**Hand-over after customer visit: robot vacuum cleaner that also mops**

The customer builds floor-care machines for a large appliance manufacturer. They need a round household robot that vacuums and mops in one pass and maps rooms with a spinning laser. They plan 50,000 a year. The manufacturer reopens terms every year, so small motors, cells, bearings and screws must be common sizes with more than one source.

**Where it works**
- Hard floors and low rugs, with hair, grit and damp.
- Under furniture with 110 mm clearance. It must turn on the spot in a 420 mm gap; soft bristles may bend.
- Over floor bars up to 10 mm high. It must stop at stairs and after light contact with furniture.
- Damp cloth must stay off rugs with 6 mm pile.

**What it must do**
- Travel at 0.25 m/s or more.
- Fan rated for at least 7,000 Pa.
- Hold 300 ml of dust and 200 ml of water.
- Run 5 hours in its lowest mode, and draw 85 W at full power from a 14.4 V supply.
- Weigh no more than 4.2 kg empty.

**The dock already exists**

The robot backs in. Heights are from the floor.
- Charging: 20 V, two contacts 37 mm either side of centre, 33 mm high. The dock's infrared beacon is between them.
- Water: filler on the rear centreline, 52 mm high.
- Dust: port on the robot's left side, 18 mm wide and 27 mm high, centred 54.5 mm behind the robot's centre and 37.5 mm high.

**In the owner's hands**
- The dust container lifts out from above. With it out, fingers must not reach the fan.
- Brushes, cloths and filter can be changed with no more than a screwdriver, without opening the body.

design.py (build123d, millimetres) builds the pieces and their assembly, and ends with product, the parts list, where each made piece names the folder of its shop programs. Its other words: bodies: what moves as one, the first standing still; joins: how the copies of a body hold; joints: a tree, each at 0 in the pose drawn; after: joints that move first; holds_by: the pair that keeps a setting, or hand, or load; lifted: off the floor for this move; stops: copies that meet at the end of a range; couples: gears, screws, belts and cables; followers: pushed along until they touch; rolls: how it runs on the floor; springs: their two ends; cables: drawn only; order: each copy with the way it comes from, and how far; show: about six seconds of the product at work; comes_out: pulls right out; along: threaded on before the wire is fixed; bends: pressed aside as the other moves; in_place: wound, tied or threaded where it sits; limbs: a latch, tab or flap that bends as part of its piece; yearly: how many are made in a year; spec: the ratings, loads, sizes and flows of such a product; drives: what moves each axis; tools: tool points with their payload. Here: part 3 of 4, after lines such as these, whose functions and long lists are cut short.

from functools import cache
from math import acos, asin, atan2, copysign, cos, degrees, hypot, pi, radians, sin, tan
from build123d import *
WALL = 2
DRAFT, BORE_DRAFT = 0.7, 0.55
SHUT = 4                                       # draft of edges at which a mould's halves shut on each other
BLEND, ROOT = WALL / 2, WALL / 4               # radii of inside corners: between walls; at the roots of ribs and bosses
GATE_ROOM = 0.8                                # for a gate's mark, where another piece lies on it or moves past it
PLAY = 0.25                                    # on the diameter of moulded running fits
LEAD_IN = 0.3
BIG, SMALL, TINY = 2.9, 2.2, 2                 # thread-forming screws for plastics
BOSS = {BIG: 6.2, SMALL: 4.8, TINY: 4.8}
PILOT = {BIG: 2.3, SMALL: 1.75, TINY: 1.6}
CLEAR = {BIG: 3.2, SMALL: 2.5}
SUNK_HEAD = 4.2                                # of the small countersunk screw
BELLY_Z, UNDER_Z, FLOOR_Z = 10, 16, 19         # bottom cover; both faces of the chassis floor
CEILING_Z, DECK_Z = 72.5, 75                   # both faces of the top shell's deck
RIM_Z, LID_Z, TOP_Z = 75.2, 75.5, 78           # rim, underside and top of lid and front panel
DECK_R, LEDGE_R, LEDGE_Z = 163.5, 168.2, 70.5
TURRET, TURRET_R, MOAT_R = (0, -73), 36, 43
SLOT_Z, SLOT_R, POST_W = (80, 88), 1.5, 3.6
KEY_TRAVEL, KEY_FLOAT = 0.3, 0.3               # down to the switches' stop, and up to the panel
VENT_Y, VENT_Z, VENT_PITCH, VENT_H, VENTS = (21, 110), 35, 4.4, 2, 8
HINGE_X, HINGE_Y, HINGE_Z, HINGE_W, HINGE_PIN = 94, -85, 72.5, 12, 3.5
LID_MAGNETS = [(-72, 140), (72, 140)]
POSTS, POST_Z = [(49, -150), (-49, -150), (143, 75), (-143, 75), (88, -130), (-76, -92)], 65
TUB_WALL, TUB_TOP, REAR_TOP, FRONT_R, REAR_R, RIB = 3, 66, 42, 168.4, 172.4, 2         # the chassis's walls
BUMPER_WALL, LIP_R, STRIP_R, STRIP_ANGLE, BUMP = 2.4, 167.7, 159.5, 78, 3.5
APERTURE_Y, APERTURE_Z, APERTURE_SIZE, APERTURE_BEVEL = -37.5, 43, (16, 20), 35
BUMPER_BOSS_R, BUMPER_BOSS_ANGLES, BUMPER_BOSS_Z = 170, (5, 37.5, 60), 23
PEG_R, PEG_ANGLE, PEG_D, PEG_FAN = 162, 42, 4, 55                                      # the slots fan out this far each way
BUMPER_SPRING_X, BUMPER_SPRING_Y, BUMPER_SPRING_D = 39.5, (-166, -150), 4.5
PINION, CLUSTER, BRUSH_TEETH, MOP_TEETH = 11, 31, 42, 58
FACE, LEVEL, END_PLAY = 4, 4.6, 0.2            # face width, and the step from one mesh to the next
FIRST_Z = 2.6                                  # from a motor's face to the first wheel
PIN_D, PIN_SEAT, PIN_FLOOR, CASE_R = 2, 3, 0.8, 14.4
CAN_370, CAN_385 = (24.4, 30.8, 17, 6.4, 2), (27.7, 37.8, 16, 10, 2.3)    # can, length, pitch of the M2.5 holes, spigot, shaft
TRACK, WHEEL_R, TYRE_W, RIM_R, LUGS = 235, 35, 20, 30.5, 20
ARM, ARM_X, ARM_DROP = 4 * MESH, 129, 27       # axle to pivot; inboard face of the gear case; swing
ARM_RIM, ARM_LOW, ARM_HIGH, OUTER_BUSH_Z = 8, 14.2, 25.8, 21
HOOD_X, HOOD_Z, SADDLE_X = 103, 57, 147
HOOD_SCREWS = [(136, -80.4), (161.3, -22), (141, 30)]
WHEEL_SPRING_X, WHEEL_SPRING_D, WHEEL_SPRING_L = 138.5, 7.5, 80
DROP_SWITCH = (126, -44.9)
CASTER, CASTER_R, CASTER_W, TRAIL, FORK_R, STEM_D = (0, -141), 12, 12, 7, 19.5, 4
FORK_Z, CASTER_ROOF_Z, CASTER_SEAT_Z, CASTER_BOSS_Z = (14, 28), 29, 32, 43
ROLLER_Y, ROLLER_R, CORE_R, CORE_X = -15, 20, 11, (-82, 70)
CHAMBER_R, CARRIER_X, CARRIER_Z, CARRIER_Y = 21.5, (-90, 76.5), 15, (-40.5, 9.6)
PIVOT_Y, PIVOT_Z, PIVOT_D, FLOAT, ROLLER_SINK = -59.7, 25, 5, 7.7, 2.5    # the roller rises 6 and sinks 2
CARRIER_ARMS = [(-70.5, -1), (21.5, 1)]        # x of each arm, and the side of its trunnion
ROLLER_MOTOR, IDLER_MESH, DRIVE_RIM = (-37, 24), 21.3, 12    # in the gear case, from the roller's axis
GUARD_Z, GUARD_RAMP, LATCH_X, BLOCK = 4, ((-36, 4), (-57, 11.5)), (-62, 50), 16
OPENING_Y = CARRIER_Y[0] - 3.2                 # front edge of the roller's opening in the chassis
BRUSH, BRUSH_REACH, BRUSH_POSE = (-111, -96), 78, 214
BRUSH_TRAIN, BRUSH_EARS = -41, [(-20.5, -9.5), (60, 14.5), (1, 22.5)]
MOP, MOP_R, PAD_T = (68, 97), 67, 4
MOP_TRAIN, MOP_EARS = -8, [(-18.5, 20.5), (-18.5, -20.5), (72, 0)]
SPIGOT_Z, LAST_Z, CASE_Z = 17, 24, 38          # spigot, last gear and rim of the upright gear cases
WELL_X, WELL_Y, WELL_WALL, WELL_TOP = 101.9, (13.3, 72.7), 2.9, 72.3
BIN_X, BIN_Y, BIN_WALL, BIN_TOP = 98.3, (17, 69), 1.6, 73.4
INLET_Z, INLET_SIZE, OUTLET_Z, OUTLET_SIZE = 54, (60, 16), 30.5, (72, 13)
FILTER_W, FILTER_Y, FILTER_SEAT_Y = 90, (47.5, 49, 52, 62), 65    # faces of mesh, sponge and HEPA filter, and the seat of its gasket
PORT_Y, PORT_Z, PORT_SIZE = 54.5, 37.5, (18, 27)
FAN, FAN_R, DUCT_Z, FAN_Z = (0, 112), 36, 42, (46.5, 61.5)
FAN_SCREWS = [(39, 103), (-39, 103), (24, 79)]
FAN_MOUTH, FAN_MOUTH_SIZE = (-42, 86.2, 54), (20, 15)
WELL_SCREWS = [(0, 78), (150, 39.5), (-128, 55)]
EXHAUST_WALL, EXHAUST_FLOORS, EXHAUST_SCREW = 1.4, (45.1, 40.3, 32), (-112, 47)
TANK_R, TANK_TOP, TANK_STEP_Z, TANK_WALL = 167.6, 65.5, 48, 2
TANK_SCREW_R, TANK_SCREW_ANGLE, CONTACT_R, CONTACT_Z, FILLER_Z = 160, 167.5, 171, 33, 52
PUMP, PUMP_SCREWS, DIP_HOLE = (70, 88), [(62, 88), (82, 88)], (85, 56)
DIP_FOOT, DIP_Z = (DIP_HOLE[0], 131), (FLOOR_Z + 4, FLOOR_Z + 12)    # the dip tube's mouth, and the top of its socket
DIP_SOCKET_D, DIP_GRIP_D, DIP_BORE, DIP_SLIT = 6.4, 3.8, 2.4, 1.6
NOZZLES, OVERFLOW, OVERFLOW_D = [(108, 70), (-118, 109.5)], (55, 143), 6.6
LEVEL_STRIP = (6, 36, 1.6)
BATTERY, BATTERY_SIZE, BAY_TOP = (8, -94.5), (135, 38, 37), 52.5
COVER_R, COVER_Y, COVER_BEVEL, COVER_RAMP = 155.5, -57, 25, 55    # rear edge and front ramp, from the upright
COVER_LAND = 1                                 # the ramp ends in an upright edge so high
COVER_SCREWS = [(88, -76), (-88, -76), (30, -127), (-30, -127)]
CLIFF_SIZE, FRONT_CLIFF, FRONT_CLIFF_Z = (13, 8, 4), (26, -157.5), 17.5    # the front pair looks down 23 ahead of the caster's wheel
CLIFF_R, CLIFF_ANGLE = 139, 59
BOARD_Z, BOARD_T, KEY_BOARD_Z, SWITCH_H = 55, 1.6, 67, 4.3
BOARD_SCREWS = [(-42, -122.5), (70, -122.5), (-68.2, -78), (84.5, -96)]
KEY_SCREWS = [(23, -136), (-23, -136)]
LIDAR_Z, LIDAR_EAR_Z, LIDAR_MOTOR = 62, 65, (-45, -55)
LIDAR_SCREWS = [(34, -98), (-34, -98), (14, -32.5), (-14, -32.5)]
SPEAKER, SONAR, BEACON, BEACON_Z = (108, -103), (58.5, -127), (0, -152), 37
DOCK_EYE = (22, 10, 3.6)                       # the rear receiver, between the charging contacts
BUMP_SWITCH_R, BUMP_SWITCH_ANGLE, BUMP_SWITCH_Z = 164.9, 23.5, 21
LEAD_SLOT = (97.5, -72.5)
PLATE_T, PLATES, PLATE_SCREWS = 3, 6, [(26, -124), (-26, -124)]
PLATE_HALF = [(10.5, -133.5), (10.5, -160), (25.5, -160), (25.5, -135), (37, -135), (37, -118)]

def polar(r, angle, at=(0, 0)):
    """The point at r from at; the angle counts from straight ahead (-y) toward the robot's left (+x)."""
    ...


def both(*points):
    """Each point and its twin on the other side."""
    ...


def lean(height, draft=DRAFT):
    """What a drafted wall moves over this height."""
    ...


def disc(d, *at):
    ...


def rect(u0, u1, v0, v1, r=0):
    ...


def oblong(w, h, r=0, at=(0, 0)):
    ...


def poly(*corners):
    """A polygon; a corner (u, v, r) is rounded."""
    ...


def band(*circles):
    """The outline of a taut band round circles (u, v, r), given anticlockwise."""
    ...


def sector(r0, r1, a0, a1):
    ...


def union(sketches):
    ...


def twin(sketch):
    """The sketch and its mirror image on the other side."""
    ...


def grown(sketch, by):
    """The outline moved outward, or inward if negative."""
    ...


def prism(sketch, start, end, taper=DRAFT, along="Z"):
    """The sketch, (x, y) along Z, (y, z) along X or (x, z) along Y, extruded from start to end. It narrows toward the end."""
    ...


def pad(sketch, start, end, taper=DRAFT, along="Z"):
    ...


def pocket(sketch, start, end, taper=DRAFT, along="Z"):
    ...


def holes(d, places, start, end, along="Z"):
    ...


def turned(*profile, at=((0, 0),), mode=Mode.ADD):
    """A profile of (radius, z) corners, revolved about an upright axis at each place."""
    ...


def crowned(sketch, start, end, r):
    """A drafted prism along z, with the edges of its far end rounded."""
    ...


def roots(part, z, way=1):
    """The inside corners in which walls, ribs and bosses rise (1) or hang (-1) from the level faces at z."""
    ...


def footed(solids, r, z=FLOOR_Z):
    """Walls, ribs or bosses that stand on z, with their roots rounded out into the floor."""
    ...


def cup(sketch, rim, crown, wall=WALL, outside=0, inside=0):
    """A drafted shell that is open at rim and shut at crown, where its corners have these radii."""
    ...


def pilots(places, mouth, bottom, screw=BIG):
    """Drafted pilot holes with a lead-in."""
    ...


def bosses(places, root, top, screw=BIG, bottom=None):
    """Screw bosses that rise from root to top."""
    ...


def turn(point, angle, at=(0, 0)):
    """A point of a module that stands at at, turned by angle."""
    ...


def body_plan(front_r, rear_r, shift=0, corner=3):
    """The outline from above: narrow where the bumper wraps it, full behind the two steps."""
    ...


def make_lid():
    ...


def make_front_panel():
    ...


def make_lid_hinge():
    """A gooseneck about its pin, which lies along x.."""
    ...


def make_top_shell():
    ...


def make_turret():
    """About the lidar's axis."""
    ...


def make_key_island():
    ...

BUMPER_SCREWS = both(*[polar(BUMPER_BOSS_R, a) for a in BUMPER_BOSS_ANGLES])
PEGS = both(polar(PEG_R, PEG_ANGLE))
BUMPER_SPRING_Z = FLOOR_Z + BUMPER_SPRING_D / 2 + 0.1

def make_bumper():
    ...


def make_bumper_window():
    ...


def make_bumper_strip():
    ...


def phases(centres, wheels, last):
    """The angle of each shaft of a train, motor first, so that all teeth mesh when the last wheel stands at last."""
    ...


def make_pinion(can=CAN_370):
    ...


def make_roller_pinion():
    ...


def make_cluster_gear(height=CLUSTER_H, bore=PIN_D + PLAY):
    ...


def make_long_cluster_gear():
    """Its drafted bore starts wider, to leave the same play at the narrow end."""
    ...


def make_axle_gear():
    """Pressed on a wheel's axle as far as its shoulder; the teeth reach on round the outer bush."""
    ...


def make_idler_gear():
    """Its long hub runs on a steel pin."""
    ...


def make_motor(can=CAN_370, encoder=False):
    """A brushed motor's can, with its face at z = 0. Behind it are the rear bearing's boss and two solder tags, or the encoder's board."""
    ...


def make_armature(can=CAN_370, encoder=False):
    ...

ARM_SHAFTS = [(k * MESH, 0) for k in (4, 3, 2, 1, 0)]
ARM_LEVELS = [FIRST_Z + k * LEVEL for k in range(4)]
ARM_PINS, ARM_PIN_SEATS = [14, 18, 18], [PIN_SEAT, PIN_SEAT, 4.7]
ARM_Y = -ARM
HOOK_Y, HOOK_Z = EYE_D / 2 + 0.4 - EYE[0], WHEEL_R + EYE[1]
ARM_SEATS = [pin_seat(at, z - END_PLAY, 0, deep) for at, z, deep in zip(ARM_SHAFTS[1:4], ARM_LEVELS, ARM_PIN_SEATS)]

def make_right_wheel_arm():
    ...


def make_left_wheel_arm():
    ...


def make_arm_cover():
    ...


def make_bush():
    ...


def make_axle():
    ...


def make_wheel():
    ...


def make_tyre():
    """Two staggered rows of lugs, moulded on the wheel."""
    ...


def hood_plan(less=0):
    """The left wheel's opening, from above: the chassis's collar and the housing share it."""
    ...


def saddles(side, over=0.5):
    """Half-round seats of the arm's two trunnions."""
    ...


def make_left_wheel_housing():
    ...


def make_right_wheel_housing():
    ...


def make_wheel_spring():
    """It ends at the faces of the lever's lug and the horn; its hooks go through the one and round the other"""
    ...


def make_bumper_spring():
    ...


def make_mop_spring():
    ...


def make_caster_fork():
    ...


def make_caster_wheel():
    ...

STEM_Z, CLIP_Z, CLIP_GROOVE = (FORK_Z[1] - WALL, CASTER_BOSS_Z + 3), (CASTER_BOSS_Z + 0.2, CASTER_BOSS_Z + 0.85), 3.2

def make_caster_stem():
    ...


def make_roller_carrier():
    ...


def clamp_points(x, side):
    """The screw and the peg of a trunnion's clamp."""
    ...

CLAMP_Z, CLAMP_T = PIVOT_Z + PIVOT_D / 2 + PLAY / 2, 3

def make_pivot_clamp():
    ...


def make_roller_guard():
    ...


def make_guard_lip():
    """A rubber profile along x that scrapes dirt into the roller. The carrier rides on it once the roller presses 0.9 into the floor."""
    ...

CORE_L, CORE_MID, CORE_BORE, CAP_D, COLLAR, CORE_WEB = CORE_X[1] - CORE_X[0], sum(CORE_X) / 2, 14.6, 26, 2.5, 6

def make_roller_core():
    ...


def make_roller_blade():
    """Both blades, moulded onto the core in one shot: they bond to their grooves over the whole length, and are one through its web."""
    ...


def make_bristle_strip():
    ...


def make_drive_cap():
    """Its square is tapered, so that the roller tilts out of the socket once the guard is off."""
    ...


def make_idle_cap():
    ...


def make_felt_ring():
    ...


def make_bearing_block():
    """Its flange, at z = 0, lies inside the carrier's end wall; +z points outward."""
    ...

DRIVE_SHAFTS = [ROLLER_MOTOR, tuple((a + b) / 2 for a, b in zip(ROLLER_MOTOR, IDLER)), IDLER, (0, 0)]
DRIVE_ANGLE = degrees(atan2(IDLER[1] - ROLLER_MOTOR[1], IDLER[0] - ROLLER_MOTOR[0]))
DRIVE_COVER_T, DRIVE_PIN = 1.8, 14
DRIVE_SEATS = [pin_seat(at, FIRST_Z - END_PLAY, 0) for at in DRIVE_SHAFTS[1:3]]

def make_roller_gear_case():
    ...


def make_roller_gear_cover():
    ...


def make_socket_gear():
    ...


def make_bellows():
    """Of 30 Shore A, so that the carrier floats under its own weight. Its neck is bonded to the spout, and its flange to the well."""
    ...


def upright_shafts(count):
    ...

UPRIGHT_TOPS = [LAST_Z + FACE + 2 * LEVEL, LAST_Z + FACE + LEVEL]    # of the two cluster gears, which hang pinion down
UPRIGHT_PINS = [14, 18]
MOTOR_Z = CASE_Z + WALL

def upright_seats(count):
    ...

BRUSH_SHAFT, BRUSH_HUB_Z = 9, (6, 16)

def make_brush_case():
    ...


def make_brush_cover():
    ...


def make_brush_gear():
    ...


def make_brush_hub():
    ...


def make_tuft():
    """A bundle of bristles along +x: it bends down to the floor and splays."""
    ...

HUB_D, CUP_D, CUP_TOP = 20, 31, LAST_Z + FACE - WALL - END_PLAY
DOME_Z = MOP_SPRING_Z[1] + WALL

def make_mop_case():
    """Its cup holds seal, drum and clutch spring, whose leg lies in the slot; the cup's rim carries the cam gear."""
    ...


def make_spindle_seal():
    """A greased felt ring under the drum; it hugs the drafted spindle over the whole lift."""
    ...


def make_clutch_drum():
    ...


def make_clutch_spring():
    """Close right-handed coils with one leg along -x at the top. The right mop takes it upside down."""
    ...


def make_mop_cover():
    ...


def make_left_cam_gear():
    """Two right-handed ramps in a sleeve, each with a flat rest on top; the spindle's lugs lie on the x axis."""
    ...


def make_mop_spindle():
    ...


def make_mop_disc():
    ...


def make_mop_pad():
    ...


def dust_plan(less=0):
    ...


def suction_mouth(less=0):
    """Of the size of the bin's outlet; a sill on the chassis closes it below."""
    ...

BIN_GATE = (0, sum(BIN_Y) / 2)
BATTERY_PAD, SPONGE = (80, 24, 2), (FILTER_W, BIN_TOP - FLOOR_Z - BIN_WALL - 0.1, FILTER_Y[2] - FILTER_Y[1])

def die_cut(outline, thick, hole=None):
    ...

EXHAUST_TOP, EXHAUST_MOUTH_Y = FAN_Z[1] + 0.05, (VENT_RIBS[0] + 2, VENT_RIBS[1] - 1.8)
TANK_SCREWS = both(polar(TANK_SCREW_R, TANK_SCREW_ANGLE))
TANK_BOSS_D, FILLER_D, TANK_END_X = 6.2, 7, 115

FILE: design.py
@cache
def tank_plan(less=0):
    """A crescent behind the mops' gear cases and round the fan."""
    front = poly((-74, 124.5), (74, 124.5), (180, 89), (180, 190), (-180, 190), (-180, 89))
    with BuildSketch() as s:
        add((grown(front, -less) & disc(2 * (TANK_R - less)) & rect(less - TANK_END_X, TANK_END_X - less, 0, 200)) - disc(2 * (FAN_R + 1.2 + less), FAN))
        fillet(s.vertices().filter_by(lambda v: abs(v.X) < 50 or less and abs(v.X) > 100), 3.8 - less)    # outside, its ends stay flat for the level sensor
    return s.sketch


def tank_wings(less=0):
    """Higher up, the tank reaches forward over the gear cases."""
    return twin(grown(poly((44, 108.5, 3.4), (105, 108.5, 3.4), (105, 122), (95, 132), (44, 132)), -less))


def tank_body(less):
    r = BLEND + TANK_WALL - less
    return Part() + crowned(tank_plan(less), TANK_TOP, FLOOR_Z + less, r) + crowned(tank_wings(less), TANK_TOP, TANK_STEP_Z + less, r)


def tank_rim(less=0):
    return tank_plan(less) + tank_wings(less)


def tank_ports():
    """For the filler, and for the 4 mm silicone dip tube, which its hole squeezes tight."""
    return (prism(disc(FILLER_D, (0, FILLER_Z)), TANK_R + 30, TANK_R - 4, 0, "Y"), prism(disc(3.5, DIP_HOLE), 80, 112, 0, "Y"))


def make_tank():
    with BuildPart() as p:
        add(tank_body(0))
        fillet(roots(p.part, TANK_STEP_Z, -1), BLEND)
        add(tank_body(TANK_WALL), mode=Mode.SUBTRACT)
        pad(disc(TANK_BOSS_D, *TANK_SCREWS), FLOOR_Z + TANK_WALL, FLOOR_Z + 9.4)
        pilots(TANK_SCREWS, FLOOR_Z, FLOOR_Z + 7.8)
        # this standpipe is breather and overflow: it drains through the chassis onto the left pad
        pad(disc(OVERFLOW_D + 1, OVERFLOW), FLOOR_Z + TANK_WALL, TANK_TOP - 2, BORE_DRAFT)
        # a slit socket grips the dip tube's end, and its shoulder keeps the mouth off the floor; the tube goes in before the lid is welded on
        pad(disc(DIP_SOCKET_D, DIP_FOOT), FLOOR_Z + TANK_WALL, DIP_Z[1])
        fillet(roots(p.part, FLOOR_Z + TANK_WALL), ROOT)
        pocket(disc(DIP_GRIP_D, DIP_FOOT), DIP_Z[1], DIP_Z[0], BORE_DRAFT)
        chamfer(p.edges().filter_by(GeomType.CIRCLE).filter_by_position(Axis.Z, DIP_Z[1], DIP_Z[1]).sort_by(SortBy.RADIUS)[0], LEAD_IN)
        pocket(disc(DIP_BORE, DIP_FOOT) + oblong(DIP_SOCKET_D + 2, DIP_SLIT, at=DIP_FOOT), DIP_Z[1], FLOOR_Z + TANK_WALL, BORE_DRAFT)
        pad(disc(OVERFLOW_D + 0.4, OVERFLOW), FLOOR_Z, UNDER_Z, 0)
        pocket(disc(OVERFLOW_D - 2, OVERFLOW), UNDER_Z, TANK_TOP - 2, BORE_DRAFT)
        add([s for port in tank_ports() for s in port], mode=Mode.SUBTRACT)
    return p.part


def make_tank_lid():
    """Welded on; its shelf carries the pump."""
    shelf = rect(PUMP[0] - 18, PUMP[0] + 20, PUMP[1] - 8, 112, 4)
    with BuildPart() as p:
        pad(tank_rim() + shelf, TANK_TOP, TANK_TOP + WALL, 0)
        pad(tank_rim(TANK_WALL + 0.1) - tank_rim(TANK_WALL + 1.1), TANK_TOP, TANK_TOP - 1.5, 0)
        holes(2.8, PUMP_SCREWS, TANK_TOP, TANK_TOP + WALL)
    return p.part


# ---------------------------------------------------------------- chassis and bottom cover
SWITCH_SIZE, SWITCH_PITCH = (12.8, 6.4, 5.8), 6.5    # subminiature snap switch, lying on its side
SIDE_CLIFFS = [(polar(CLIFF_R, a), a) for a in (CLIFF_ANGLE, -CLIFF_ANGLE)]
BUMP_SWITCH = (0, -BUMP_SWITCH_R)
BUMP_TURN = Rot(Z=BUMP_SWITCH_ANGLE)
CONTACT_W, CONTACT_T, CONTACT_TOP = 16, 0.5, 42
BRUSH_POSTS = [turn(e, BRUSH_TRAIN, BRUSH) for e in BRUSH_EARS]
MOP_POSTS = both(*[turn(e, MOP_TRAIN, MOP) for e in MOP_EARS])


def switch_holes(at):
    return [(at[0] + side * SWITCH_PITCH / 2, at[1] + 1.5) for side in (-1, 1)]


def bay_plan(less=0):
    return oblong(BATTERY_SIZE[0] + 6.4 - 2 * less, BATTERY_SIZE[1] + 6 - 2 * less, 4 - less, BATTERY)


def pillars(places, top, inside):
    """Tall hollow posts, cored from below."""
    add(footed(prism(disc(inside + 3.6 + 2 * lean(top - FLOOR_Z), *places), FLOOR_Z, top), BLEND))


def board_post_hollows():
    return prism(disc(4.2, *BOARD_SCREWS), UNDER_Z, BOARD_Z - 8.5) + prism(disc(4.2, EXHAUST_SCREW), UNDER_Z, EXHAUST_TOP - 9)


def post_hollows():
    return prism(disc(7.4, *POSTS), UNDER_Z, POST_Z - WALL)


def bumper_room():
    """Notches in the floor and the front wall, for the bumper's springs and for its six bosses, which take a knock from any side at the notches' ends."""
    x, y, more = BUMPER_SPRING_X, BUMPER_SPRING_Y[1] - 4.3, lean(BUMPER_BOSS_Z - UNDER_Z, SHUT)
    near, far = 3 + more, 5.4 + more
    springs = twin(poly((x - near, y), (x + near, y), (x + far, y - 8), (x + far, -180), (x - far, -180), (x - far, y - 8)))
    return prism(union(band((x, y - 20, BUMP + 3.3 + more), (x, y, BUMP + 2.4 + more)) for x, y in BUMPER_SCREWS) + springs, UNDER_Z, ARCH_Z, SHUT)


def peg_slots():
    """The springs press each peg into the point of a fan-shaped slot, so that the bumper also gives way to a knock from the side."""
    r = (PEG_D + PLAY) / 2
    ends = [turn((0, BUMP + 0.6), a) for a in (-PEG_FAN, -PEG_FAN / 3, PEG_FAN / 3, PEG_FAN)]
    return union(Pos(x, y + PLAY / 2) * band((0, 0, r), *[(u, v, r) for u, v in ends]) for x, y in PEGS)


ARCH_Z, PLATE_Z = 28, CASTER_ROOF_Z + WALL


def ribs(runs, top, thick=RIB):
    """Straight ribs on the floor, each from one point to another."""
    places = [(Pos(x0, y0) * Rot(Z=degrees(atan2(y1 - y0, x1 - x0))), hypot(x1 - x0, y1 - y0)) for (x0, y0), (x1, y1) in runs]
    add(footed([s for at, length in places for s in prism(at * rect(0, length, -thick / 2, thick / 2), FLOOR_Z, top, BORE_DRAFT)], ROOT))


def speaker_grille():
    return union(oblong(length, 3.4, 1.6, (SPEAKER[0], SPEAKER[1] + y)) for y, length in ((-7.8, 17), (-2.6, 23), (2.6, 23), (7.8, 17)))

def make_chassis():
    contacts = lambda w, r0, r1: union(Rot(Z=side * TANK_SCREW_ANGLE) * rect(-w / 2, w / 2, -r1, -r0) for side in (1, -1))
    with BuildPart() as p:
        # floor and outer walls
        floor = (disc(2 * FRONT_R) & rect(-200, 200, -200, -5)) + body_plan(DECK_R - WALL - 1, REAR_R, 2.8, 1)
        pad(floor - contacts(CONTACT_W + 0.4, CONTACT_R, 180), UNDER_Z, FLOOR_Z)
        pad(sector(FRONT_R - TUB_WALL, FRONT_R - 0.1, -73, 73), FLOOR_Z, TUB_TOP)
        pad(sector(REAR_R - TUB_WALL, REAR_R - 0.1, 96, 264) - contacts(CONTACT_W + 0.4, 160, 180) - dust_plan(-0.3), FLOOR_Z, REAR_TOP)
        inner = roots(p.part, FLOOR_Z).filter_by(GeomType.CIRCLE).filter_by(lambda e: min(abs(e.radius + TUB_WALL - r) for r in (FRONT_R, REAR_R)) < 0.1)
        fillet(inner, BLEND)
        pad(contacts(CONTACT_W + 2.4, CONTACT_R - 2.5, CONTACT_R), FLOOR_Z, CONTACT_TOP - 4)
        add(bumper_room(), mode=Mode.SUBTRACT)
        pocket(rect(-14, 14, -180, -160), TUB_TOP, BEACON_Z)    # the beacon receiver looks through here
        pocket(twin(BUMP_TURN * oblong(SWITCH_SIZE[0] + 2, 12, at=BUMP_SWITCH)), TUB_TOP, FLOOR_Z)    # the bump switches go in here
        pocket(oblong(DOCK_EYE[0] + 0.4, 20, at=(0, REAR_R)), REAR_TOP, CONTACT_Z - DOCK_EYE[1] / 2)
        pocket(rect(-180, -120, 0, VENT_Y[1] + 4), REAR_TOP, VENT_Z - 6)    # the exhaust leaves here
        # wheel openings with their collars and saddles
        add(footed(prism(twin(hood_plan()), FLOOR_Z, WHEEL_R), BLEND))
        pocket(twin(hood_plan(WALL - 0.2)), WHEEL_R, FLOOR_Z)
        pocket(twin(hood_plan(WALL + 0.1) & rect(0, 200, ARM_Y - 1.5, 60)), UNDER_Z, FLOOR_Z, 0)
        add(saddles(1) + saddles(-1), mode=Mode.SUBTRACT)
        front, side, rear = HOOD_SCREWS
        pad(twin(oblong(5, 4, at=(front[0], front[1] + 2.2)) + oblong(4, 5, at=(side[0] - 2.5, side[1]))), FLOOR_Z, WHEEL_R)
        bosses(both(front, side, rear), FLOOR_Z, WHEEL_R)
        # roller opening and the carrier's saddles
        pocket(rect(CARRIER_X[0] - 6, 80, OPENING_Y, WELL_Y[0], 2) + rect(74, 95, -52, WELL_Y[0], 2), FLOOR_Z, UNDER_Z, 0)
        for x, side in CARRIER_ARMS:
            screw, peg = clamp_points(x, side)
            pad(rect(x + side * 1.7, x + side * 6, PIVOT_Y - 8, PIVOT_Y + 6), FLOOR_Z, CLAMP_Z)
            bosses([screw], FLOOR_Z, CLAMP_Z)
            pad(disc(2, peg), CLAMP_Z, CLAMP_Z + WALL, 0)
            pocket(band((PIVOT_Y, PIVOT_Z, (PIVOT_D + PLAY) / 2), (PIVOT_Y, PIVOT_Z + 9, PIVOT_D / 2 + 0.3)), x + side, x + side * 7, 0, "X")
        # battery bay and caster pocket, both open below
        add(footed(crowned(bay_plan(-0.5), FLOOR_Z, BAY_TOP, BLEND + WALL), BLEND))
        add(crowned(bay_plan(WALL), UNDER_Z, BAY_TOP - WALL, BLEND), mode=Mode.SUBTRACT)
        pocket(oblong(8, 20.2, 2, BATTERY_HOLE), BAY_TOP - WALL - BLEND, BAY_TOP - WALL, 0)
        pocket(oblong(8, 16, 2, BATTERY_HOLE), BAY_TOP - WALL, BAY_TOP, 0)
        add(footed(crowned(disc(2 * FORK_R + 6, CASTER), FLOOR_Z, PLATE_Z, BLEND + WALL), BLEND))
        pad(disc(14, CASTER), PLATE_Z, CASTER_SEAT_Z + WALL, 0)
        add(crowned(disc(2 * FORK_R + 2, CASTER), UNDER_Z, CASTER_ROOF_Z, BLEND), mode=Mode.SUBTRACT)
        holes(10, [CASTER], CASTER_ROOF_Z, CASTER_SEAT_Z)
        pad(disc(STEM_D + 4.6, CASTER), CASTER_SEAT_Z + WALL, CASTER_BOSS_Z)
        pocket(disc(STEM_D + 0.35, CASTER), CASTER_SEAT_Z, CASTER_BOSS_Z, BORE_DRAFT)
        bosses([BEACON], PLATE_Z, BEACON_Z, SMALL)
        # ribs that tie bay, posts and walls together
        bay = bay_plan(0.9).bounding_box()
        (x0, y0, _), (x1, y1, _) = bay.min, bay.max
        bulkhead = [((-64, -47), (16, -47)), *[((x, -47), (x, y1)) for x in (-52, -30, -8, 14)]]
        ties = [(BOARD_SCREWS[1], POSTS[4]), (POSTS[5], (x0, POSTS[5][1])), ((POSTS[0][0], y0), POSTS[0]), ((124, -75.5), (124, -112)), ((-104, 46), (-164.5, 46))]
        ribs([((x, y), (min(max(x, x0), x1), max(y, y0))) for x, y in BOARD_SCREWS], BAY_TOP - WALL, 4.4)
        ribs([((x, y), tuple(c * (FRONT_R - 2) / hypot(x, y) for c in (x, y))) for x, y in (*POSTS[:2], POSTS[4])], BOARD_Z - 3, 3)
        ribs(bulkhead, 42)
        ribs(ties, 32)
        ribs([((34, -47), (72, -47)), *[((x, -47), (x, y1)) for x in (40, 66)]], 26)
        sill = prism(rect(-WELL_X, WELL_X, WELL_Y[1] - WELL_WALL, WELL_Y[1] - 0.7), FLOOR_Z, OUTLET_Z - OUTLET_SIZE[1] / 2)[0]
        add(sill & suction_mouth(0.15)[0])    # sills for the bin's gaskets
        pad(dust_plan(WALL + 0.5) & rect(WELL_X - WELL_WALL, WELL_X - 0.7, 0, 100), FLOOR_Z, FLOOR_Z + 3.4)
        pocket(disc(10, BIN_GATE), FLOOR_Z, FLOOR_Z - GATE_ROOM, 45)    # takes the mark of the bin's gate, so that the bin stands flat
        # posts for the top shell, the main board, the exhaust duct and the upright gear cases
        pillars(POSTS, POST_Z, 6.3)
        pillars(BOARD_SCREWS, BOARD_Z, 3.4)
        pillars([EXHAUST_SCREW], EXHAUST_TOP, 3.4)
        add(post_hollows() + board_post_hollows(), mode=Mode.SUBTRACT)
        holes(CLEAR[BIG], POSTS, POST_Z - WALL, POST_Z)
        pilots(BOARD_SCREWS, BOARD_Z, BOARD_Z - 8.5)
        pilots([EXHAUST_SCREW], EXHAUST_TOP, EXHAUST_TOP - 9)
        add(footed(prism(disc(BOSS[BIG] + 2 * lean(CASE_Z - WALL - FLOOR_Z), *BRUSH_POSTS, *MOP_POSTS), FLOOR_Z, CASE_Z - WALL), ROOT))
        pilots(BRUSH_POSTS + MOP_POSTS, CASE_Z - WALL, FLOOR_Z)
        holes(BRUSH_SHAFT + 4.2, [BRUSH], UNDER_Z, FLOOR_Z)
        r = CUP_D / 2 + 0.1
        turned((0, UNDER_Z), (r, UNDER_Z), (r, FLOOR_Z - ROOT), (r + ROOT, FLOOR_Z), (0, FLOOR_Z), at=both(MOP), mode=Mode.SUBTRACT)
        holes(OVERFLOW_D + 1, [OVERFLOW], UNDER_Z, FLOOR_Z)
        # screws of the bottom cover, the balance plates, the well and the tank
        pad(disc(BOSS[BIG], *COVER_SCREWS), FLOOR_Z, UNDER_Z + 9.8)
        bosses(PLATE_SCREWS, FLOOR_Z, PLATE_Z, bottom=PLATE_Z - 8)
        pilots(COVER_SCREWS, UNDER_Z, UNDER_Z + 8.4)
        holes(CLEAR[BIG], WELL_SCREWS + TANK_SCREWS, UNDER_Z, FLOOR_Z)
        # the bumper's slots, spring seats and switches
        x, y, r = BUMPER_SPRING_X, BUMPER_SPRING_Y[1], BUMPER_SPRING_D / 2 + 0.2
        pad(twin(rect(x - r - 2, x + r + 2, y - 4, y + 2) - poly((x - r, y), (x + r, y), (x + r + 0.7, y - 4.1), (x - r - 0.7, y - 4.1))), FLOOR_Z, FLOOR_Z + 6)
        screws, pegs = zip(*both_switches(BUMP_SWITCH, BUMP_SWITCH_ANGLE))
        pad(disc(BOSS[TINY], *screws) + disc(4, *pegs), FLOOR_Z, BUMP_SWITCH_Z, 0)
        pilots(screws, BUMP_SWITCH_Z, UNDER_Z, TINY)
        pad(disc(TINY - 0.1, *pegs), BUMP_SWITCH_Z, BUMP_SWITCH_Z + 3, 0)
        # speaker, carpet sensor, front cliff sensors and the leads of the side ones, water nozzles
        pad(disc(31.4, SPEAKER) - disc(28.2, SPEAKER), FLOOR_Z, FLOOR_Z + 3, 0)
        pocket(speaker_grille(), UNDER_Z, FLOOR_Z, 0)
        pocket(peg_slots(), FLOOR_Z + 3, UNDER_Z, 0)
        holes(12.1, [SONAR], UNDER_Z, FLOOR_Z)
        pocket(twin(oblong(CLIFF_SIZE[0] + 0.2, CLIFF_SIZE[1] + 0.2, at=FRONT_CLIFF)), FLOOR_Z + WALL, FRONT_CLIFF_Z, 0)
        pocket(twin(oblong(10, 5, 2, LEAD_SLOT) + oblong(CLIFF_SIZE[0] - 2.2, CLIFF_SIZE[1] - 2.2, 1, FRONT_CLIFF)), FLOOR_Z, UNDER_Z)
        pad(disc(3.2, *NOZZLES), FLOOR_Z, FLOOR_Z + 6)
        pocket(disc(1.4, *NOZZLES), UNDER_Z, FLOOR_Z + 6, BORE_DRAFT)
    return p.part


def both_switches(at, angle=0):
    """(screw, peg) of a switch on the left, turned about the robot's axis, and of its twin on the right."""
    screw, peg = (turn(hole, angle) for hole in switch_holes(at))
    return [(screw, peg), ((-screw[0], screw[1]), (-peg[0], peg[1]))]


PLATE_OUTLINE, PLATE_HOLE = [(x, y, 2) for x, y in PLATE_HALF] + [(-x, y, 2) for x, y in PLATE_HALF[::-1]], 3.4


def make_balance_plate():
    with BuildPart() as p:
        pad(poly(*PLATE_OUTLINE), 0, PLATE_T, 0)
        holes(PLATE_HOLE, PLATE_SCREWS, 0, PLATE_T)
    return p.part


def cover_plan():
    with BuildSketch() as s:
        add(disc(2 * COVER_R) & rect(-200, 200, -200, COVER_Y))
        fillet(s.vertices(), 7)
    return s.sketch


def at_cliffs(sketch):
    return union(Pos(*at) * Rot(Z=a) * sketch for at, a in SIDE_CLIFFS)


def cover_openings():
    return prism(disc(2 * FORK_R + 2.4, CASTER) + disc(26.4, BRUSH) + disc(13, SONAR), BELLY_Z, UNDER_Z)


def cover_body(less):
    """Its round front is a flat ramp that rides up sills."""
    ramp = prism(disc(2 * (COVER_R - 0.1 - less / cos(radians(COVER_RAMP)))), UNDER_Z, BELLY_Z + less, COVER_RAMP)[0]
    return prism(grown(cover_plan(), -less), UNDER_Z, BELLY_Z + less, COVER_BEVEL)[0] & ramp


def make_bottom_cover():
    floor, (w, h, _) = BELLY_Z + WALL, CLIFF_SIZE
    with BuildPart() as p:
        add(cover_body(0))
        add(prism(disc(2 * (COVER_R - lean(COVER_LAND, COVER_RAMP))), UNDER_Z, BELLY_Z), mode=Mode.INTERSECT)
        add(cover_body(WALL), mode=Mode.SUBTRACT)
        pad(disc(9.6, *COVER_SCREWS), floor, UNDER_Z)
        pocket(disc(6.2, *COVER_SCREWS), BELLY_Z, UNDER_Z - WALL)
        holes(CLEAR[BIG], COVER_SCREWS, UNDER_Z - WALL, UNDER_Z)
        pad(at_cliffs(oblong(w + 3.2, h + 3.2) - oblong(w + 0.8, h + 0.8) - oblong(w - 4, 20)), floor, floor + 3, 0)
        pocket(at_cliffs(oblong(w - 2.2, h - 2.2, 1)), BELLY_Z, floor, 0)
        add(cover_openings(), mode=Mode.SUBTRACT)
        pocket(speaker_grille() & disc(2 * COVER_R - 11), BELLY_Z, UNDER_Z, 0)
        grid = [oblong(180, 1.4, at=(0, -66))] + [oblong(1.4, 9, at=(x, -70.3)) for x in range(-50, 71, 30)]
        pad(bay_plan(WALL - 0.6) - bay_plan(WALL + 0.6) + grid, floor, floor + 3, 0)
    return p.part


# ---------------------------------------------------------------- boards and contacts
BOARD_OUTLINE = [(-61, -74), (-61, -61), (-73, -61), (-73, -82), (-65.5, -89), (-49, -89), (-49, -100), (-68, -100), (-68, -112), (-58, -122), (-58, -141), (-42, -141),
                 (-34, -153), (34, -153), (42, -141), (78, -141), (78, -121), (106, -121), (116, -109), (116, -91), (86, -91), (86, -74)]
KEY_BOARD_OUTLINE = [(-28, -119), (-28, -149), (28, -149), (28, -119)]
BATTERY_HOLE, KEY_SOCKET = (-56, BATTERY[1]), (23, -127)
# The main board's keyed sockets: place, pins, and pitch. The plugs of dock, roller, side brush, pump, fan, lidar and carpet sensor are each the only one of their kind.
SOCKETS = {"battery": ((-49, BATTERY[1]), 3, 3), "dock": ((103, -110), 2, 2.5), "fan": ((101, -94.5), 6, 2), "pump": ((102.4, -102), 3, 2),
           "left wheel": ((77.6, -78), 5, 2), "right wheel": ((-57, -85), 5, 2), "roller": ((65, -78.8), 3, 2.5), "side brush": ((-53, -116), 2, 1.5),
           "left mop": ((111.5, -102), 2, 2), "right mop": ((-59, -78), 2, 2), "lidar": ((51.4, -78), 4, 2), "keys": ((44, -109), 5, 1.25),
           "left drop": ((82, -85), 2, 1.25), "right drop": ((-50.5, -78), 2, 1.25), "left bump": ((72, -137.5), 2, 1.25), "right bump": ((-53, -137.5), 2, 1.25),
           "beacon": ((0, -150), 3, 1.25), "carpet": ((72, -131), 4, 1.5), "speaker": ((100, -117.5), 2, 1.25),
           "left front cliff": ((31, -145), 4, 1.25), "right front cliff": ((-31, -145), 4, 1.25), "left side cliff": ((93, -102), 4, 1.25),
           "right side cliff": ((-62, -103.5), 4, 1.25), "left wall": ((92, -110), 5, 1.25), "right wall": ((-61, -109), 5, 1.25),
           "rear beacon": ((81.5, -113), 4, 1.25), "level": ((91, -117.5), 3, 1.25)}
SPLASH_PLAN, SPLASH_H = (-36, 64, -141, -113.5), 6.6


def bare_board(outline, screws, d):
    with BuildPart() as p:
        pad(poly(*[(*corner, 1) for corner in outline]), 0, BOARD_T, 0)
        holes(d, screws, 0, BOARD_T)
    return p.part


def make_main_board():
    (x, y), _, _ = SOCKETS["battery"]
    with BuildPart() as p:
        add(bare_board(BOARD_OUTLINE, BOARD_SCREWS, 3.2))
        holes(3, [(x + 4.64, y)], 0, BOARD_T)    # for the peg of the battery's socket, Molex Micro-Fit 43650
    return p.part


def make_key_board():
    return bare_board(KEY_BOARD_OUTLINE, KEY_SCREWS, 2.4)


def make_splash_cover():
    """Over the middle of the main board, under the key board; two of the board's screws hold it."""
    x0, x1, y0, y1 = SPLASH_PLAN
    with BuildPart() as p:
        pad(union(band((x, y, 3.6), (min(max(x, x0 + 3), x1 - 3), y, 3.6)) for x, y in BOARD_SCREWS[:2]), 0, 1.2, 0)
        cup(rect(*SPLASH_PLAN, 3), 0, SPLASH_H, 1.2)
        holes(CLEAR[BIG], BOARD_SCREWS[:2], 0, 1.2)
    return p.part


CONTACT_WALL, CONTACT_HEEL, CONTACT_BEND = TANK_SCREW_R - CONTACT_R - 0.35, 4.5, 0.5


def make_charging_contact():
    """Its foot lies under the chassis floor, on z = 0, with the screw at the origin; the blade stands toward -y."""
    y, t, r = CONTACT_WALL, CONTACT_T, CONTACT_BEND
    top = CONTACT_TOP - UNDER_Z + t
    side = poly((CONTACT_HEEL, 0), (CONTACT_HEEL, t), (y, t, r), (y, top), (y - t, top), (y - t, 0, r + t))
    with BuildPart() as p:
        pad(side, -CONTACT_W / 2, CONTACT_W / 2, 0, "X")
        holes(CLEAR[BIG], [(0, 0)], 0, t)
        holes(1.5, [(0, top - 2)], y - 2, y, "Y")    # the lead is soldered in here
    return p.part


# ---------------------------------------------------------------- bought parts
@cache
def make_screw(d, length):
    """Pan head with a cross recess; the thread-forming sizes are pointed."""
    head, high = {BIG: (5.5, 2.4), SMALL: (4.2, 1.8), TINY: (3.8, 1.6), 2.5: (5, 2.1)}[d]
    tip = [(0.1 * d, -length), (d / 2, 0.8 * d - length)] if d in PILOT else [(0.95, -length), (d / 2, 0.3 - length)]
    with BuildPart() as p:
        turned((0, -length), *tip, (d / 2, 0), (head / 2, 0), (head / 2, 0.55 * high), (0.33 * head, high), (0, high))
        pocket(oblong(0.5 * head, 0.5) + oblong(0.5, 0.5 * head), high, 0.45 * high, 0)
    return p.part


def make_sunk_screw(d=SMALL, length=8):
    """Countersunk and thread-forming; its head's face lies at z = 0."""
    r = SUNK_HEAD / 2
    with BuildPart() as p:
        turned((0, -length), (0.1 * d, -length), (d / 2, 0.8 * d - length), (d / 2, d / 2 - r - 0.2), (r, -0.2), (r, 0), (0, 0))
        pocket(oblong(r, 0.5) + oblong(0.5, r), 0, -0.9, 0)
    return p.part


@cache
def make_dowel(d, length):
    with BuildPart() as p:
        turned((0, 0), (0.4 * d, 0), (d / 2, 0.1 * d), (d / 2, length - 0.1 * d), (0.4 * d, length), (0, length))
    return p.part


def make_clip():
    with BuildPart() as p:
        pad(disc(7) - disc(CLIP_GROOVE) - poly((0, 1.2), (4, 1.7), (4, -1.7), (0, -1.2)), 0, 0.6, 0)
    return p.part


def make_magnet():
    with BuildPart() as p:
        Cylinder(3, 3, align=(Align.CENTER, Align.CENTER, Align.MIN))
        chamfer(p.edges().filter_by(GeomType.CIRCLE), 0.15)
    return p.part


def make_bearing_ring(outside, bore):
    with BuildPart() as p:
        pad(disc(outside) - disc(bore), 0, 4, 0)
    return p.part


def make_snap_switch():
    with BuildPart() as p:
        pad(oblong(*SWITCH_SIZE[:2], 0.5), 0, SWITCH_SIZE[2], 0)
        holes(TINY + 0.1, switch_holes((0, 0)), 0, SWITCH_SIZE[2])
        pad(union(oblong(0.9, 3, at=(x, 4.5)) for x in (-5, 0, 5)), 2.6, 3.1, 0)
    return p.part


LEAF_ROOT, LEAF_SWING = (-4.5, -SWITCH_SIZE[1] / 2), 19


def make_switch_leaf():
    x, y = LEAF_ROOT
    with BuildPart() as p:
        pad(poly((-6, y), (x, y), (6.5, y - 4), (6.4, y - 4.25), (x - 0.05, y - 0.25), (-6, y - 0.25)), 0.3, SWITCH_SIZE[2] - 0.3, 0)
    return p.part


def make_tact_switch():
    with BuildPart() as p:
        pad(oblong(6, 6, 0.4), 0, 3.5, 0)
        holes(3.6, [(0, 0)], 2.3 - KEY_TRAVEL, 3.5)
    return p.part


def make_tact_plunger():
    with BuildPart() as p:
        pad(disc(3.5), 2.3, SWITCH_H, 0)
    return p.part


HEAD_R, HEAD_Z = 32.5, (71, 94.5)


def make_lidar_base():
    """Tray with the bearing seat, the index teeth, and the motor with its belt."""
    motor, top = (LIDAR_MOTOR[0] - TURRET[0], LIDAR_MOTOR[1] - TURRET[1]), HEAD_Z[0] - 0.8
    ears = [(x - TURRET[0], y - TURRET[1]) for x, y in LIDAR_SCREWS]
    plan = lambda less: disc(72 - 2 * less) + band((0.6 * motor[0], 0.6 * motor[1], 13 - less), (*motor, 13 - less))
    with BuildPart() as p:
        pad(plan(0), LIDAR_Z, top, 0)
        pad(union(band((0.8 * x, 0.8 * y, 4), (x, y, 3.5)) for x, y in ears), LIDAR_EAR_Z - WALL, LIDAR_EAR_Z, 0)
        pocket(plan(1.6), top, LIDAR_Z + 2.5, 0)
        holes(CLEAR[BIG], ears, LIDAR_EAR_Z - WALL, LIDAR_EAR_Z)
        pad(disc(29.8) - disc(16) + disc(10, motor), LIDAR_Z + 2.5, top - 1, 0)
        pad(union(sector(23.5, 24.5, a, a + 12) for a in range(0, 360, 24)), LIDAR_Z + 2.5, LIDAR_Z + 6, 0)
        pad(band((0, 0, 31.7), (*motor, 6.2)) - band((0, 0, 30.2), (*motor, 4.8)), 66.8, 68.2, 0)
        pad(disc(24.4, motor), LIDAR_Z, LIDAR_Z - 10.5, 0)
    return p.part


def make_lidar_head():
    low, high = HEAD_Z
    with BuildPart() as p:
        turned((15, 65), (19, 65), (19, low), (27, low), (27, 66), (30, 66), (30, low), (HEAD_R, low), (HEAD_R, high, 2), (0, high), (0, low + 1), (15, low + 1))
        for x, d in ((-11, 6), (9, 11)):    # laser and lens
            pocket(disc(d, (x, sum(SLOT_Z) / 2)), 40, 27, 0, "Y")
    return p.part


def make_blower():
    """About the impeller's axis; the inlet looks down."""
    (low, high), (w, h) = FAN_Z, FAN_MOUTH_SIZE
    x, y, z = FAN_MOUTH[0] - FAN[0], FAN_MOUTH[1] - FAN[1], FAN_MOUTH[2]
    ears = [(u - FAN[0], v - FAN[1]) for u, v in FAN_SCREWS]
    with BuildPart() as p:
        turned((0, DUCT_Z - 1), (14, DUCT_Z - 1), (14, low), (FAN_R, low, 3), (FAN_R, high, 3), (17, high), (17, high + 7), (0, high + 7))
        pad(oblong(w, h, 2, (y, z)), -8, x, 0, "X")
        pad(union(band((0.8 * u, 0.8 * v, 4), (u, v, 3.3)) for u, v in ears), low, low + WALL, 0)
        pad(oblong(30, 24, 2), high + 7, high + 8.2, 0)    # driver board
        turned((0, DUCT_Z - 1), (12.4, DUCT_Z - 1), (12.4, low + 1.5), (FAN_R - 1.5, low + 1.5, 1.6), (FAN_R - 1.5, high - 1.5, 1.6), (13, high - 1.5),
               (13, high + 5), (1.6, high + 5), (1.6, high + 7), (0, high + 7), mode=Mode.SUBTRACT)
        pocket(oblong(w - 3, h - 3.4, 1, (y, z)), -12, x, 0, "X")
        holes(CLEAR[BIG], ears, low, low + WALL)
    return p.part


def make_impeller():
    low, high = FAN_Z
    with BuildPart() as p:
        turned((0, low + 7), (3, low + 7), (8, low + 10), (30, low + 10), (30, low + 11), (12, low + 11), (12, high + 4.5), (1.5, high + 4.5), (1.5, high + 6.9), (0, high + 6.9))
        pad(union(Rot(Z=a) * poly((12.5, 0), (25, 15), (24.3, 15.5), (12.3, 1)) for a in range(0, 360, 40)), low + 4, low + 10, 0)
        pad(disc(60) - disc(24), low + 3, low + 4, 0)
    return p.part


PUMP_PORTS = [((DIP_HOLE[0], 99, DIP_HOLE[1]), (0, 1, 0)), ((91.5, 77.5, 58), (11, -5, 0)), ((74, 77, 62), (-1, 0, 0))]    # inlet, left and right outlet


def make_pump():
    with BuildPart() as p:
        pad(rect(74, 92, 74.5, 99, 2), DOME_Z + 1, TANK_TOP, 0)
        pad(disc(18, (89.5, 55)), 74, 47, 0, "X")
        pad(rect(57, 75, 83, 93), TANK_TOP - 4, TANK_TOP, 0)
        add([Solid.make_cylinder(1.5, 3, Plane(at, z_dir=way)) for at, way in PUMP_PORTS])
        holes(2.5, PUMP_SCREWS, TANK_TOP, TANK_TOP - 3.8)
    return p.part


def make_filler_valve():
    with BuildPart() as p:
        turned((0, -7), (FILLER_D / 2 - 0.5, -7), (FILLER_D / 2 - 0.05, -5), (FILLER_D / 2 - 0.05, 0), (4.7, 0), (4.7, 3.8), (3.2, 3.8), (1.5, 0.5), (0, 0.5))
    return p.part


def make_battery():
    length, wide, high = BATTERY_SIZE
    with BuildPart() as p:
        pad(oblong(wide, high, 9, (0, high / 2)), -length / 2, length / 2, 0, "X")
    return p.part


def make_battery_connector():
    """Its sprung contacts, in the bay's roof, bear on the pack's pads."""
    with BuildPart() as p:
        pad(oblong(7.8, 20, 2), BELLY_Z + WALL + BATTERY_SIZE[2], BAY_TOP - WALL, 0)
        pad(oblong(7.8, 15.8, 2), BAY_TOP - WALL, BAY_TOP - 0.5, 0)
    return p.part


def make_hepa_filter():
    w, h, t = SPONGE[0], SPONGE[1], FILTER_Y[3] - FILTER_Y[2]
    zigzag = [(-w / 2 + 1 + k * (w - 2) / 28, 0.6 + (t - 1.6) * (k % 2)) for k in range(29)]
    with BuildPart() as p:
        pad(oblong(w, h) - oblong(w - 6, h - 6), 0, t, 0)
        pad(poly(*zigzag, *[(x, z + 0.7) for x, z in zigzag[::-1]]), 1 - h / 2, h / 2 - 1, 0, "Y")
    return p.part


def make_mesh_filter():
    w, h, t = SPONGE[0], SPONGE[1], FILTER_Y[1] - FILTER_Y[0]
    with BuildPart() as p:
        pad(oblong(w, h), 0, t, 0)
        pocket(union(oblong(19, 22.5, 1, (x, y)) for x in (-31.5, -10.5, 10.5, 31.5) for y in (-12.2, 12.2)), 0.3, t, 0)
    return p.part


def make_cliff_sensor():
    """Its two lenses stand out below z = 0."""
    w, h, t = CLIFF_SIZE
    with BuildPart() as p:
        pad(oblong(w, h), 0, t, 0)
        pad(oblong(w - 3, h - 3, 1) - oblong(1, h), 0, -1.5, 0)
    return p.part


def make_left_wall_sensor():
    """Stands on a screw of the wheel housing, behind the window's end."""
    y = APERTURE_Y - HOOD_SCREWS[1][1]
    with BuildPart() as p:
        pad(rect(-3, 3, y + 6, 3.4, 1), 0, 1.5, 0)
        pad(rect(-3.5, 0.9, y - 5.5, y + 6.5, 1), 0, 14, 0)
        pocket(disc(3.6, (y - 2.2, 6.5), (y + 2.8, 6.5)), 0.9, 0, 0, "X")
        holes(CLEAR[BIG], [(0, 0)], 0, 1.5)
    return p.part


def make_right_wall_sensor():
    with BuildPart() as p:
        add(mirror(make_left_wall_sensor(), Plane.YZ, mode=Mode.PRIVATE))
    return p.part


def make_beacon_receiver():
    with BuildPart() as p:
        pad(rect(-4, 4, -6, 3, 1), 0, 1.5, 0)
        pad(rect(-9, 9, -11, -4.5, 1), 0, 12, 0)
        pocket(disc(4.5, (-4.5, 6.5), (4.5, 6.5)), -11, -8, 0, "Y")
        holes(CLEAR[SMALL], [(0, 0)], 0, 1.5)
    return p.part


def make_rear_receiver():
    """Two infrared receivers that steer the robot backward into its dock; they look along +z."""
    w, h, t = DOCK_EYE
    with BuildPart() as p:
        pad(oblong(w, h), 0, t, 0)
        holes(4.5, both((5.5, 0)), t - 1.5, t)
    return p.part


def make_level_sensor():
    """A capacitive strip that reads the water's height through the tank's wall."""
    return die_cut(oblong(*LEVEL_STRIP[:2], 0.5), LEVEL_STRIP[2])


def make_carpet_sensor():
    with BuildPart() as p:
        turned((0, BELLY_Z + 1), (5.5, BELLY_Z + 1), (6, BELLY_Z + 1.5), (6, FLOOR_Z), (7, FLOOR_Z), (7, FLOOR_Z + 2), (0, FLOOR_Z + 2))
    return p.part


def make_speaker():
    with BuildPart() as p:
        turned((12, 0), (14, 0), (14, 2.5), (7, 4), (7, 6), (0, 6), (0, 2.5), (5, 2.5))
    return p.part


# ---------------------------------------------------------------- where the modules stand
UP, DOWN, LEFT, RIGHT, FORE, AFT = (0, 0, 1), (0, 0, -1), (1, 0, 0), (-1, 0, 0), (0, -1, 0), (0, 1, 0)
SIDES = (("left", 1), ("right", -1))
FLIP = Rot(X=180)


def facing(at, way, x=None):
    """The place whose +z points this way."""
    return Location(Plane(at, x_dir=x, z_dir=way))


def upright(places, z, way=UP):
    return [facing((*at, z), way) for at in places]


ARMS = [facing((side * ARM_X, 0, WHEEL_R), (side, 0, 0), FORE) for _, side in SIDES]
DRIVE = facing((CARRIER_X[1], ROLLER_Y, ROLLER_R), LEFT, AFT)
ROLLER = Pos(CORE_MID, ROLLER_Y, ROLLER_R)
DRIVE_END, IDLE_END = (facing((x, ROLLER_Y, ROLLER_R), way, AFT) for x, way in ((CORE_X[1], LEFT), (CORE_X[0], RIGHT)))
BRUSH_BOX = Pos(*BRUSH) * Rot(Z=BRUSH_TRAIN)
BRUSH_TURN = Pos(*BRUSH) * Rot(Z=BRUSH_POSE)
MOPS = [Pos(*MOP) * Rot(Z=MOP_TRAIN), Pos(-MOP[0], MOP[1]) * Rot(Z=180 - MOP_TRAIN)]
BOXES = [(BRUSH_BOX, BRUSH_TEETH, BRUSH_POSE - BRUSH_TRAIN), (MOPS[0], MOP_TEETH, 0), (MOPS[1], MOP_TEETH, 0)]
BIN_LEAN = lambda z: lean(BIN_TOP - z)


def shafts(frame, centres, wheels, last, heights, flip=Location()):
    """The place of each gear of a train, motor first."""
    return [frame * Pos(*at, z) * Rot(Z=a) * flip for at, a, z in zip(centres, phases(centres, wheels, last), heights)]


STAGE = (PINION, CLUSTER)
ARM_GEARS = [shafts(arm, ARM_SHAFTS, [STAGE] * 4, 0, [0, *ARM_LEVELS]) for arm in ARMS]
DRIVE_GEARS = shafts(DRIVE, DRIVE_SHAFTS, [STAGE, STAGE, (CLUSTER, CLUSTER)], 0, [0, FIRST_Z, FIRST_Z, 0])
BOX_GEARS = [shafts(box, upright_shafts(count), [STAGE, STAGE, (PINION, count)], last, [MOTOR_Z, *UPRIGHT_TOPS], FLIP) for box, count, last in BOXES]
WHEEL_MOTORS = [arm * Pos(ARM, 0) for arm in ARMS]
ROLLER_MOTOR_AT = DRIVE * Pos(*ROLLER_MOTOR) * Rot(Z=DRIVE_ANGLE)
BOX_MOTORS = [box * Pos(*upright_shafts(count)[0], MOTOR_Z) * FLIP for box, count, _ in BOXES]
SWITCH_PLACES = ((DROP_SWITCH, 0, HOOD_Z), (BUMP_SWITCH, BUMP_SWITCH_ANGLE, BUMP_SWITCH_Z))
SNAP_SWITCHES = [Rot(Z=side * angle) * Pos(side * x, y, z) * (Pos(Z=SWITCH_SIZE[2]) * Rot(Y=180) if side < 0 else Location())
                 for (x, y), angle, z in SWITCH_PLACES for _, side in SIDES]
SWITCH_SCREWS = [Pos(*screw, z + SWITCH_SIZE[2]) for at, angle, z in SWITCH_PLACES for screw, _ in both_switches(at, angle)]
CLIFFS = [Pos(*at, FRONT_CLIFF_Z) for at in both(FRONT_CLIFF)] + [Pos(*at, BELLY_Z + WALL) * Rot(Z=a) for at, a in SIDE_CLIFFS]
CONTACTS = [Pos(*at, UNDER_Z - CONTACT_T) * Rot(Z=side * TANK_SCREW_ANGLE) for at, (_, side) in zip(TANK_SCREWS, SIDES)]
FILTER_Z = FLOOR_Z + BIN_WALL + SPONGE[1] / 2
FLAP_AT = (BIN_X - BIN_LEAN(PORT_Z - 1), PORT_Y, PORT_Z - 1)
TILT = tan(radians(DRAFT))
LEVEL_AT = (TANK_END_X - lean(TANK_TOP - 44), 116.5, 44)
DOCK_EYE_Y = TANK_R + 0.6

if __name__ == "__main__":
    big, small, tiny, motor_screw = make_screw(BIG, 9.5), make_screw(SMALL, 6.5), make_screw(TINY, 10), make_screw(2.5, 5)
    pinion, cluster, long_cluster, axle_gear, bush, axle = make_pinion(), make_cluster_gear(), make_long_cluster_gear(), make_axle_gear(), make_bush(), make_axle()
    arm_cover, wheel, tyre, wheel_spring = make_arm_cover(), make_wheel(), make_tyre(), make_wheel_spring()
    motor, armature, wheel_motor, wheel_armature = make_motor(), make_armature(), make_motor(encoder=True), make_armature(encoder=True)

    mop_case, mop_cover, spindle, mop_disc, mop_pad = make_mop_case(), make_mop_cover(), make_mop_spindle(), make_mop_disc(), make_mop_pad()
    mop_spring, seal, drum, clutch_spring = make_mop_spring(), make_spindle_seal(), make_clutch_drum(), make_clutch_spring()
    magnet, hinge, bumper_spring, sunk_screw = make_magnet(), make_lid_hinge(), make_bumper_spring(), make_sunk_screw()
    bristles, felt, clamp, tuft = make_bristle_strip(), make_felt_ring(), make_pivot_clamp(), make_tuft()
    snap_switch, leaf, tact, plunger = make_snap_switch(), make_switch_leaf(), make_tact_switch(), make_tact_plunger()
    cliff, contact, plate = make_cliff_sensor(), make_charging_contact(), make_balance_plate()
    pin_frames = [*[(arm, ARM_SEATS, ARM_PINS) for arm in ARMS], (DRIVE, DRIVE_SEATS, [DRIVE_PIN] * 2), *[(box, upright_seats(count), UPRIGHT_PINS) for box, count, _ in BOXES]]
    pin_places = [(frame * Pos(u, v, foot), length) for frame, seats, lengths in pin_frames for (u, v, _, foot), length in zip(seats, lengths)]
    rotors = [g[0] for g in (*ARM_GEARS, DRIVE_GEARS, *BOX_GEARS)]
    cans = [*[(at, CAN_370) for at in WHEEL_MOTORS], (ROLLER_MOTOR_AT, CAN_385), *[(at, CAN_370) for at in BOX_MOTORS]]
    assembly = Compound(children=[
        Location() * make_chassis(),  # Chassis-1
        Location() * make_bottom_cover(),  # Bottom cover-1
        Location() * make_top_shell(),  # Top shell-1
        Location() * make_front_panel(),  # Front panel-1
        Location() * make_lid(),  # Lid-1
        *[Pos(x, HINGE_Y, HINGE_Z) * hinge for x in (HINGE_X, -HINGE_X)],  # Lid hinge
        *[Pos(*at, z) * magnet for z in (LID_Z - 3, CEILING_Z - 3.3) for at in LID_MAGNETS],  # Lid magnet
        Pos(*TURRET) * make_turret(),  # Turret-1
        Location() * make_key_island(),  # Key island-1
        Location() * make_bumper(),  # Bumper-1
        Location() * make_bumper_window(),  # Bumper window-1
        Location() * make_bumper_strip(),  # Bumper strip-1
        *[facing((side * BUMPER_SPRING_X, BUMPER_SPRING_Y[0], BUMPER_SPRING_Z), AFT) * bumper_spring for _, side in SIDES],  # Bumper spring
        ARMS[0] * make_left_wheel_arm(),  # Left wheel arm-1
        ARMS[1] * make_right_wheel_arm(),  # Right wheel arm-1
        *[arm * arm_cover for arm in ARMS],  # Arm cover
        *[arm * Pos(Z=z) * bush for arm in ARMS for z in (-1, OUTER_BUSH_Z)],  # Bush
        *[arm * axle for arm in ARMS],  # Axle
        *[arm * wheel for arm in ARMS],  # Wheel
        *[arm * tyre for arm in ARMS],  # Tyre
        *[at * wheel_motor for at in WHEEL_MOTORS],  # Wheel motor
        *[at * wheel_armature for at in rotors[:2]],  # Wheel motor rotor
        Location() * make_left_wheel_housing(),  # Left wheel housing-1
        Location() * make_right_wheel_housing(),  # Right wheel housing-1
        *[facing((side * WHEEL_SPRING_X, HOOK_Y, HOOK_Z), AFT, LEFT) * wheel_spring for _, side in SIDES],  # Wheel spring
        *[at * Pos(Z=FIRST_Z - END_PLAY) * pinion for at in rotors[:2] + rotors[3:]],  # Pinion
        rotors[2] * Pos(Z=FIRST_Z - END_PLAY) * make_roller_pinion(),  # Roller pinion-1
        *[at * cluster for at in (*ARM_GEARS[0][1:3], *ARM_GEARS[1][1:3], DRIVE_GEARS[1], *[at for g in BOX_GEARS for at in g[1:]])],  # Cluster gear
        *[gears[3] * long_cluster for gears in ARM_GEARS],  # Long cluster gear
        *[gears[4] * axle_gear for gears in ARM_GEARS],  # Axle gear
        DRIVE_GEARS[2] * make_idler_gear(),  # Idler gear-1
        *[at * make_dowel(PIN_D, 14) for at, length in pin_places if length == 14],  # Short pin
        *[at * make_dowel(PIN_D, 18) for at, length in pin_places if length == 18],  # Long pin
        Pos(*CASTER) * make_caster_fork(),  # Caster fork-1
        Pos(*CASTER) * make_caster_stem(),  # Caster stem-1
        Pos(*CASTER, CLIP_Z[0]) * make_clip(),  # Caster clip-1
        facing((CASTER[0], CASTER[1] + TRAIL, CASTER_R), LEFT) * make_caster_wheel(),  # Caster wheel-1
        facing((CASTER[0] - 9, CASTER[1] + TRAIL, CASTER_R), LEFT) * make_dowel(3, 18),  # Caster pin-1
        Location() * make_roller_carrier(),  # Roller carrier-1
        *[Pos(x + side * 5, PIVOT_Y, CLAMP_Z) * clamp for x, side in CARRIER_ARMS],  # Pivot clamp
        Location() * make_roller_guard(),  # Roller guard-1
        Pos(CORE_MID, ROLLER_Y + 16, GUARD_Z) * make_guard_lip(),  # Guard lip-1
        ROLLER * make_roller_core(),  # Roller core-1
        ROLLER * make_roller_blade(),  # Roller blade-1
        *[ROLLER * Rot(X=a) * bristles for a in (0, 180)],  # Bristle strip
        DRIVE_END * make_drive_cap(),  # Drive cap-1
        IDLE_END * make_idle_cap(),  # Idle cap-1
        *[end * Pos(Z=WALL) * felt for end in (DRIVE_END, IDLE_END)],  # Felt ring
        IDLE_END * Pos(Z=5.8) * make_bearing_block(),  # Bearing block-1
        IDLE_END * Pos(Z=7) * make_bearing_ring(5.6, 4),  # Bearing inner ring-1
        IDLE_END * Pos(Z=7) * make_bearing_ring(9, 5.7),  # Bearing outer ring-1
        DRIVE * make_roller_gear_case(),  # Roller gear case-1
        DRIVE * Pos(Z=DRIVE_RIM) * make_roller_gear_cover(),  # Roller gear cover-1
        DRIVE * make_socket_gear(),  # Socket gear-1
        ROLLER_MOTOR_AT * make_motor(CAN_385),  # Roller motor-1
        rotors[2] * make_armature(CAN_385),  # Roller motor rotor-1
        Location() * make_bellows(),  # Bellows-1
        *[at * motor for at in BOX_MOTORS],  # Motor
        *[at * armature for at in rotors[3:]],  # Motor rotor
        BRUSH_BOX * make_brush_case(),  # Brush case-1
        BRUSH_BOX * make_brush_cover(),  # Brush cover-1
        BRUSH_TURN * make_brush_gear(),  # Brush gear-1
        BRUSH_TURN * make_brush_hub(),  # Brush hub-1
        *[BRUSH_TURN * Rot(Z=a) * tuft for a in (0, 120, 240)],  # Bristle tuft
        *[at * mop_case for at in MOPS],  # Mop case
        *[at * mop_cover for at in MOPS],  # Mop cover
        MOPS[0] * make_left_cam_gear(),  # Left cam gear-1
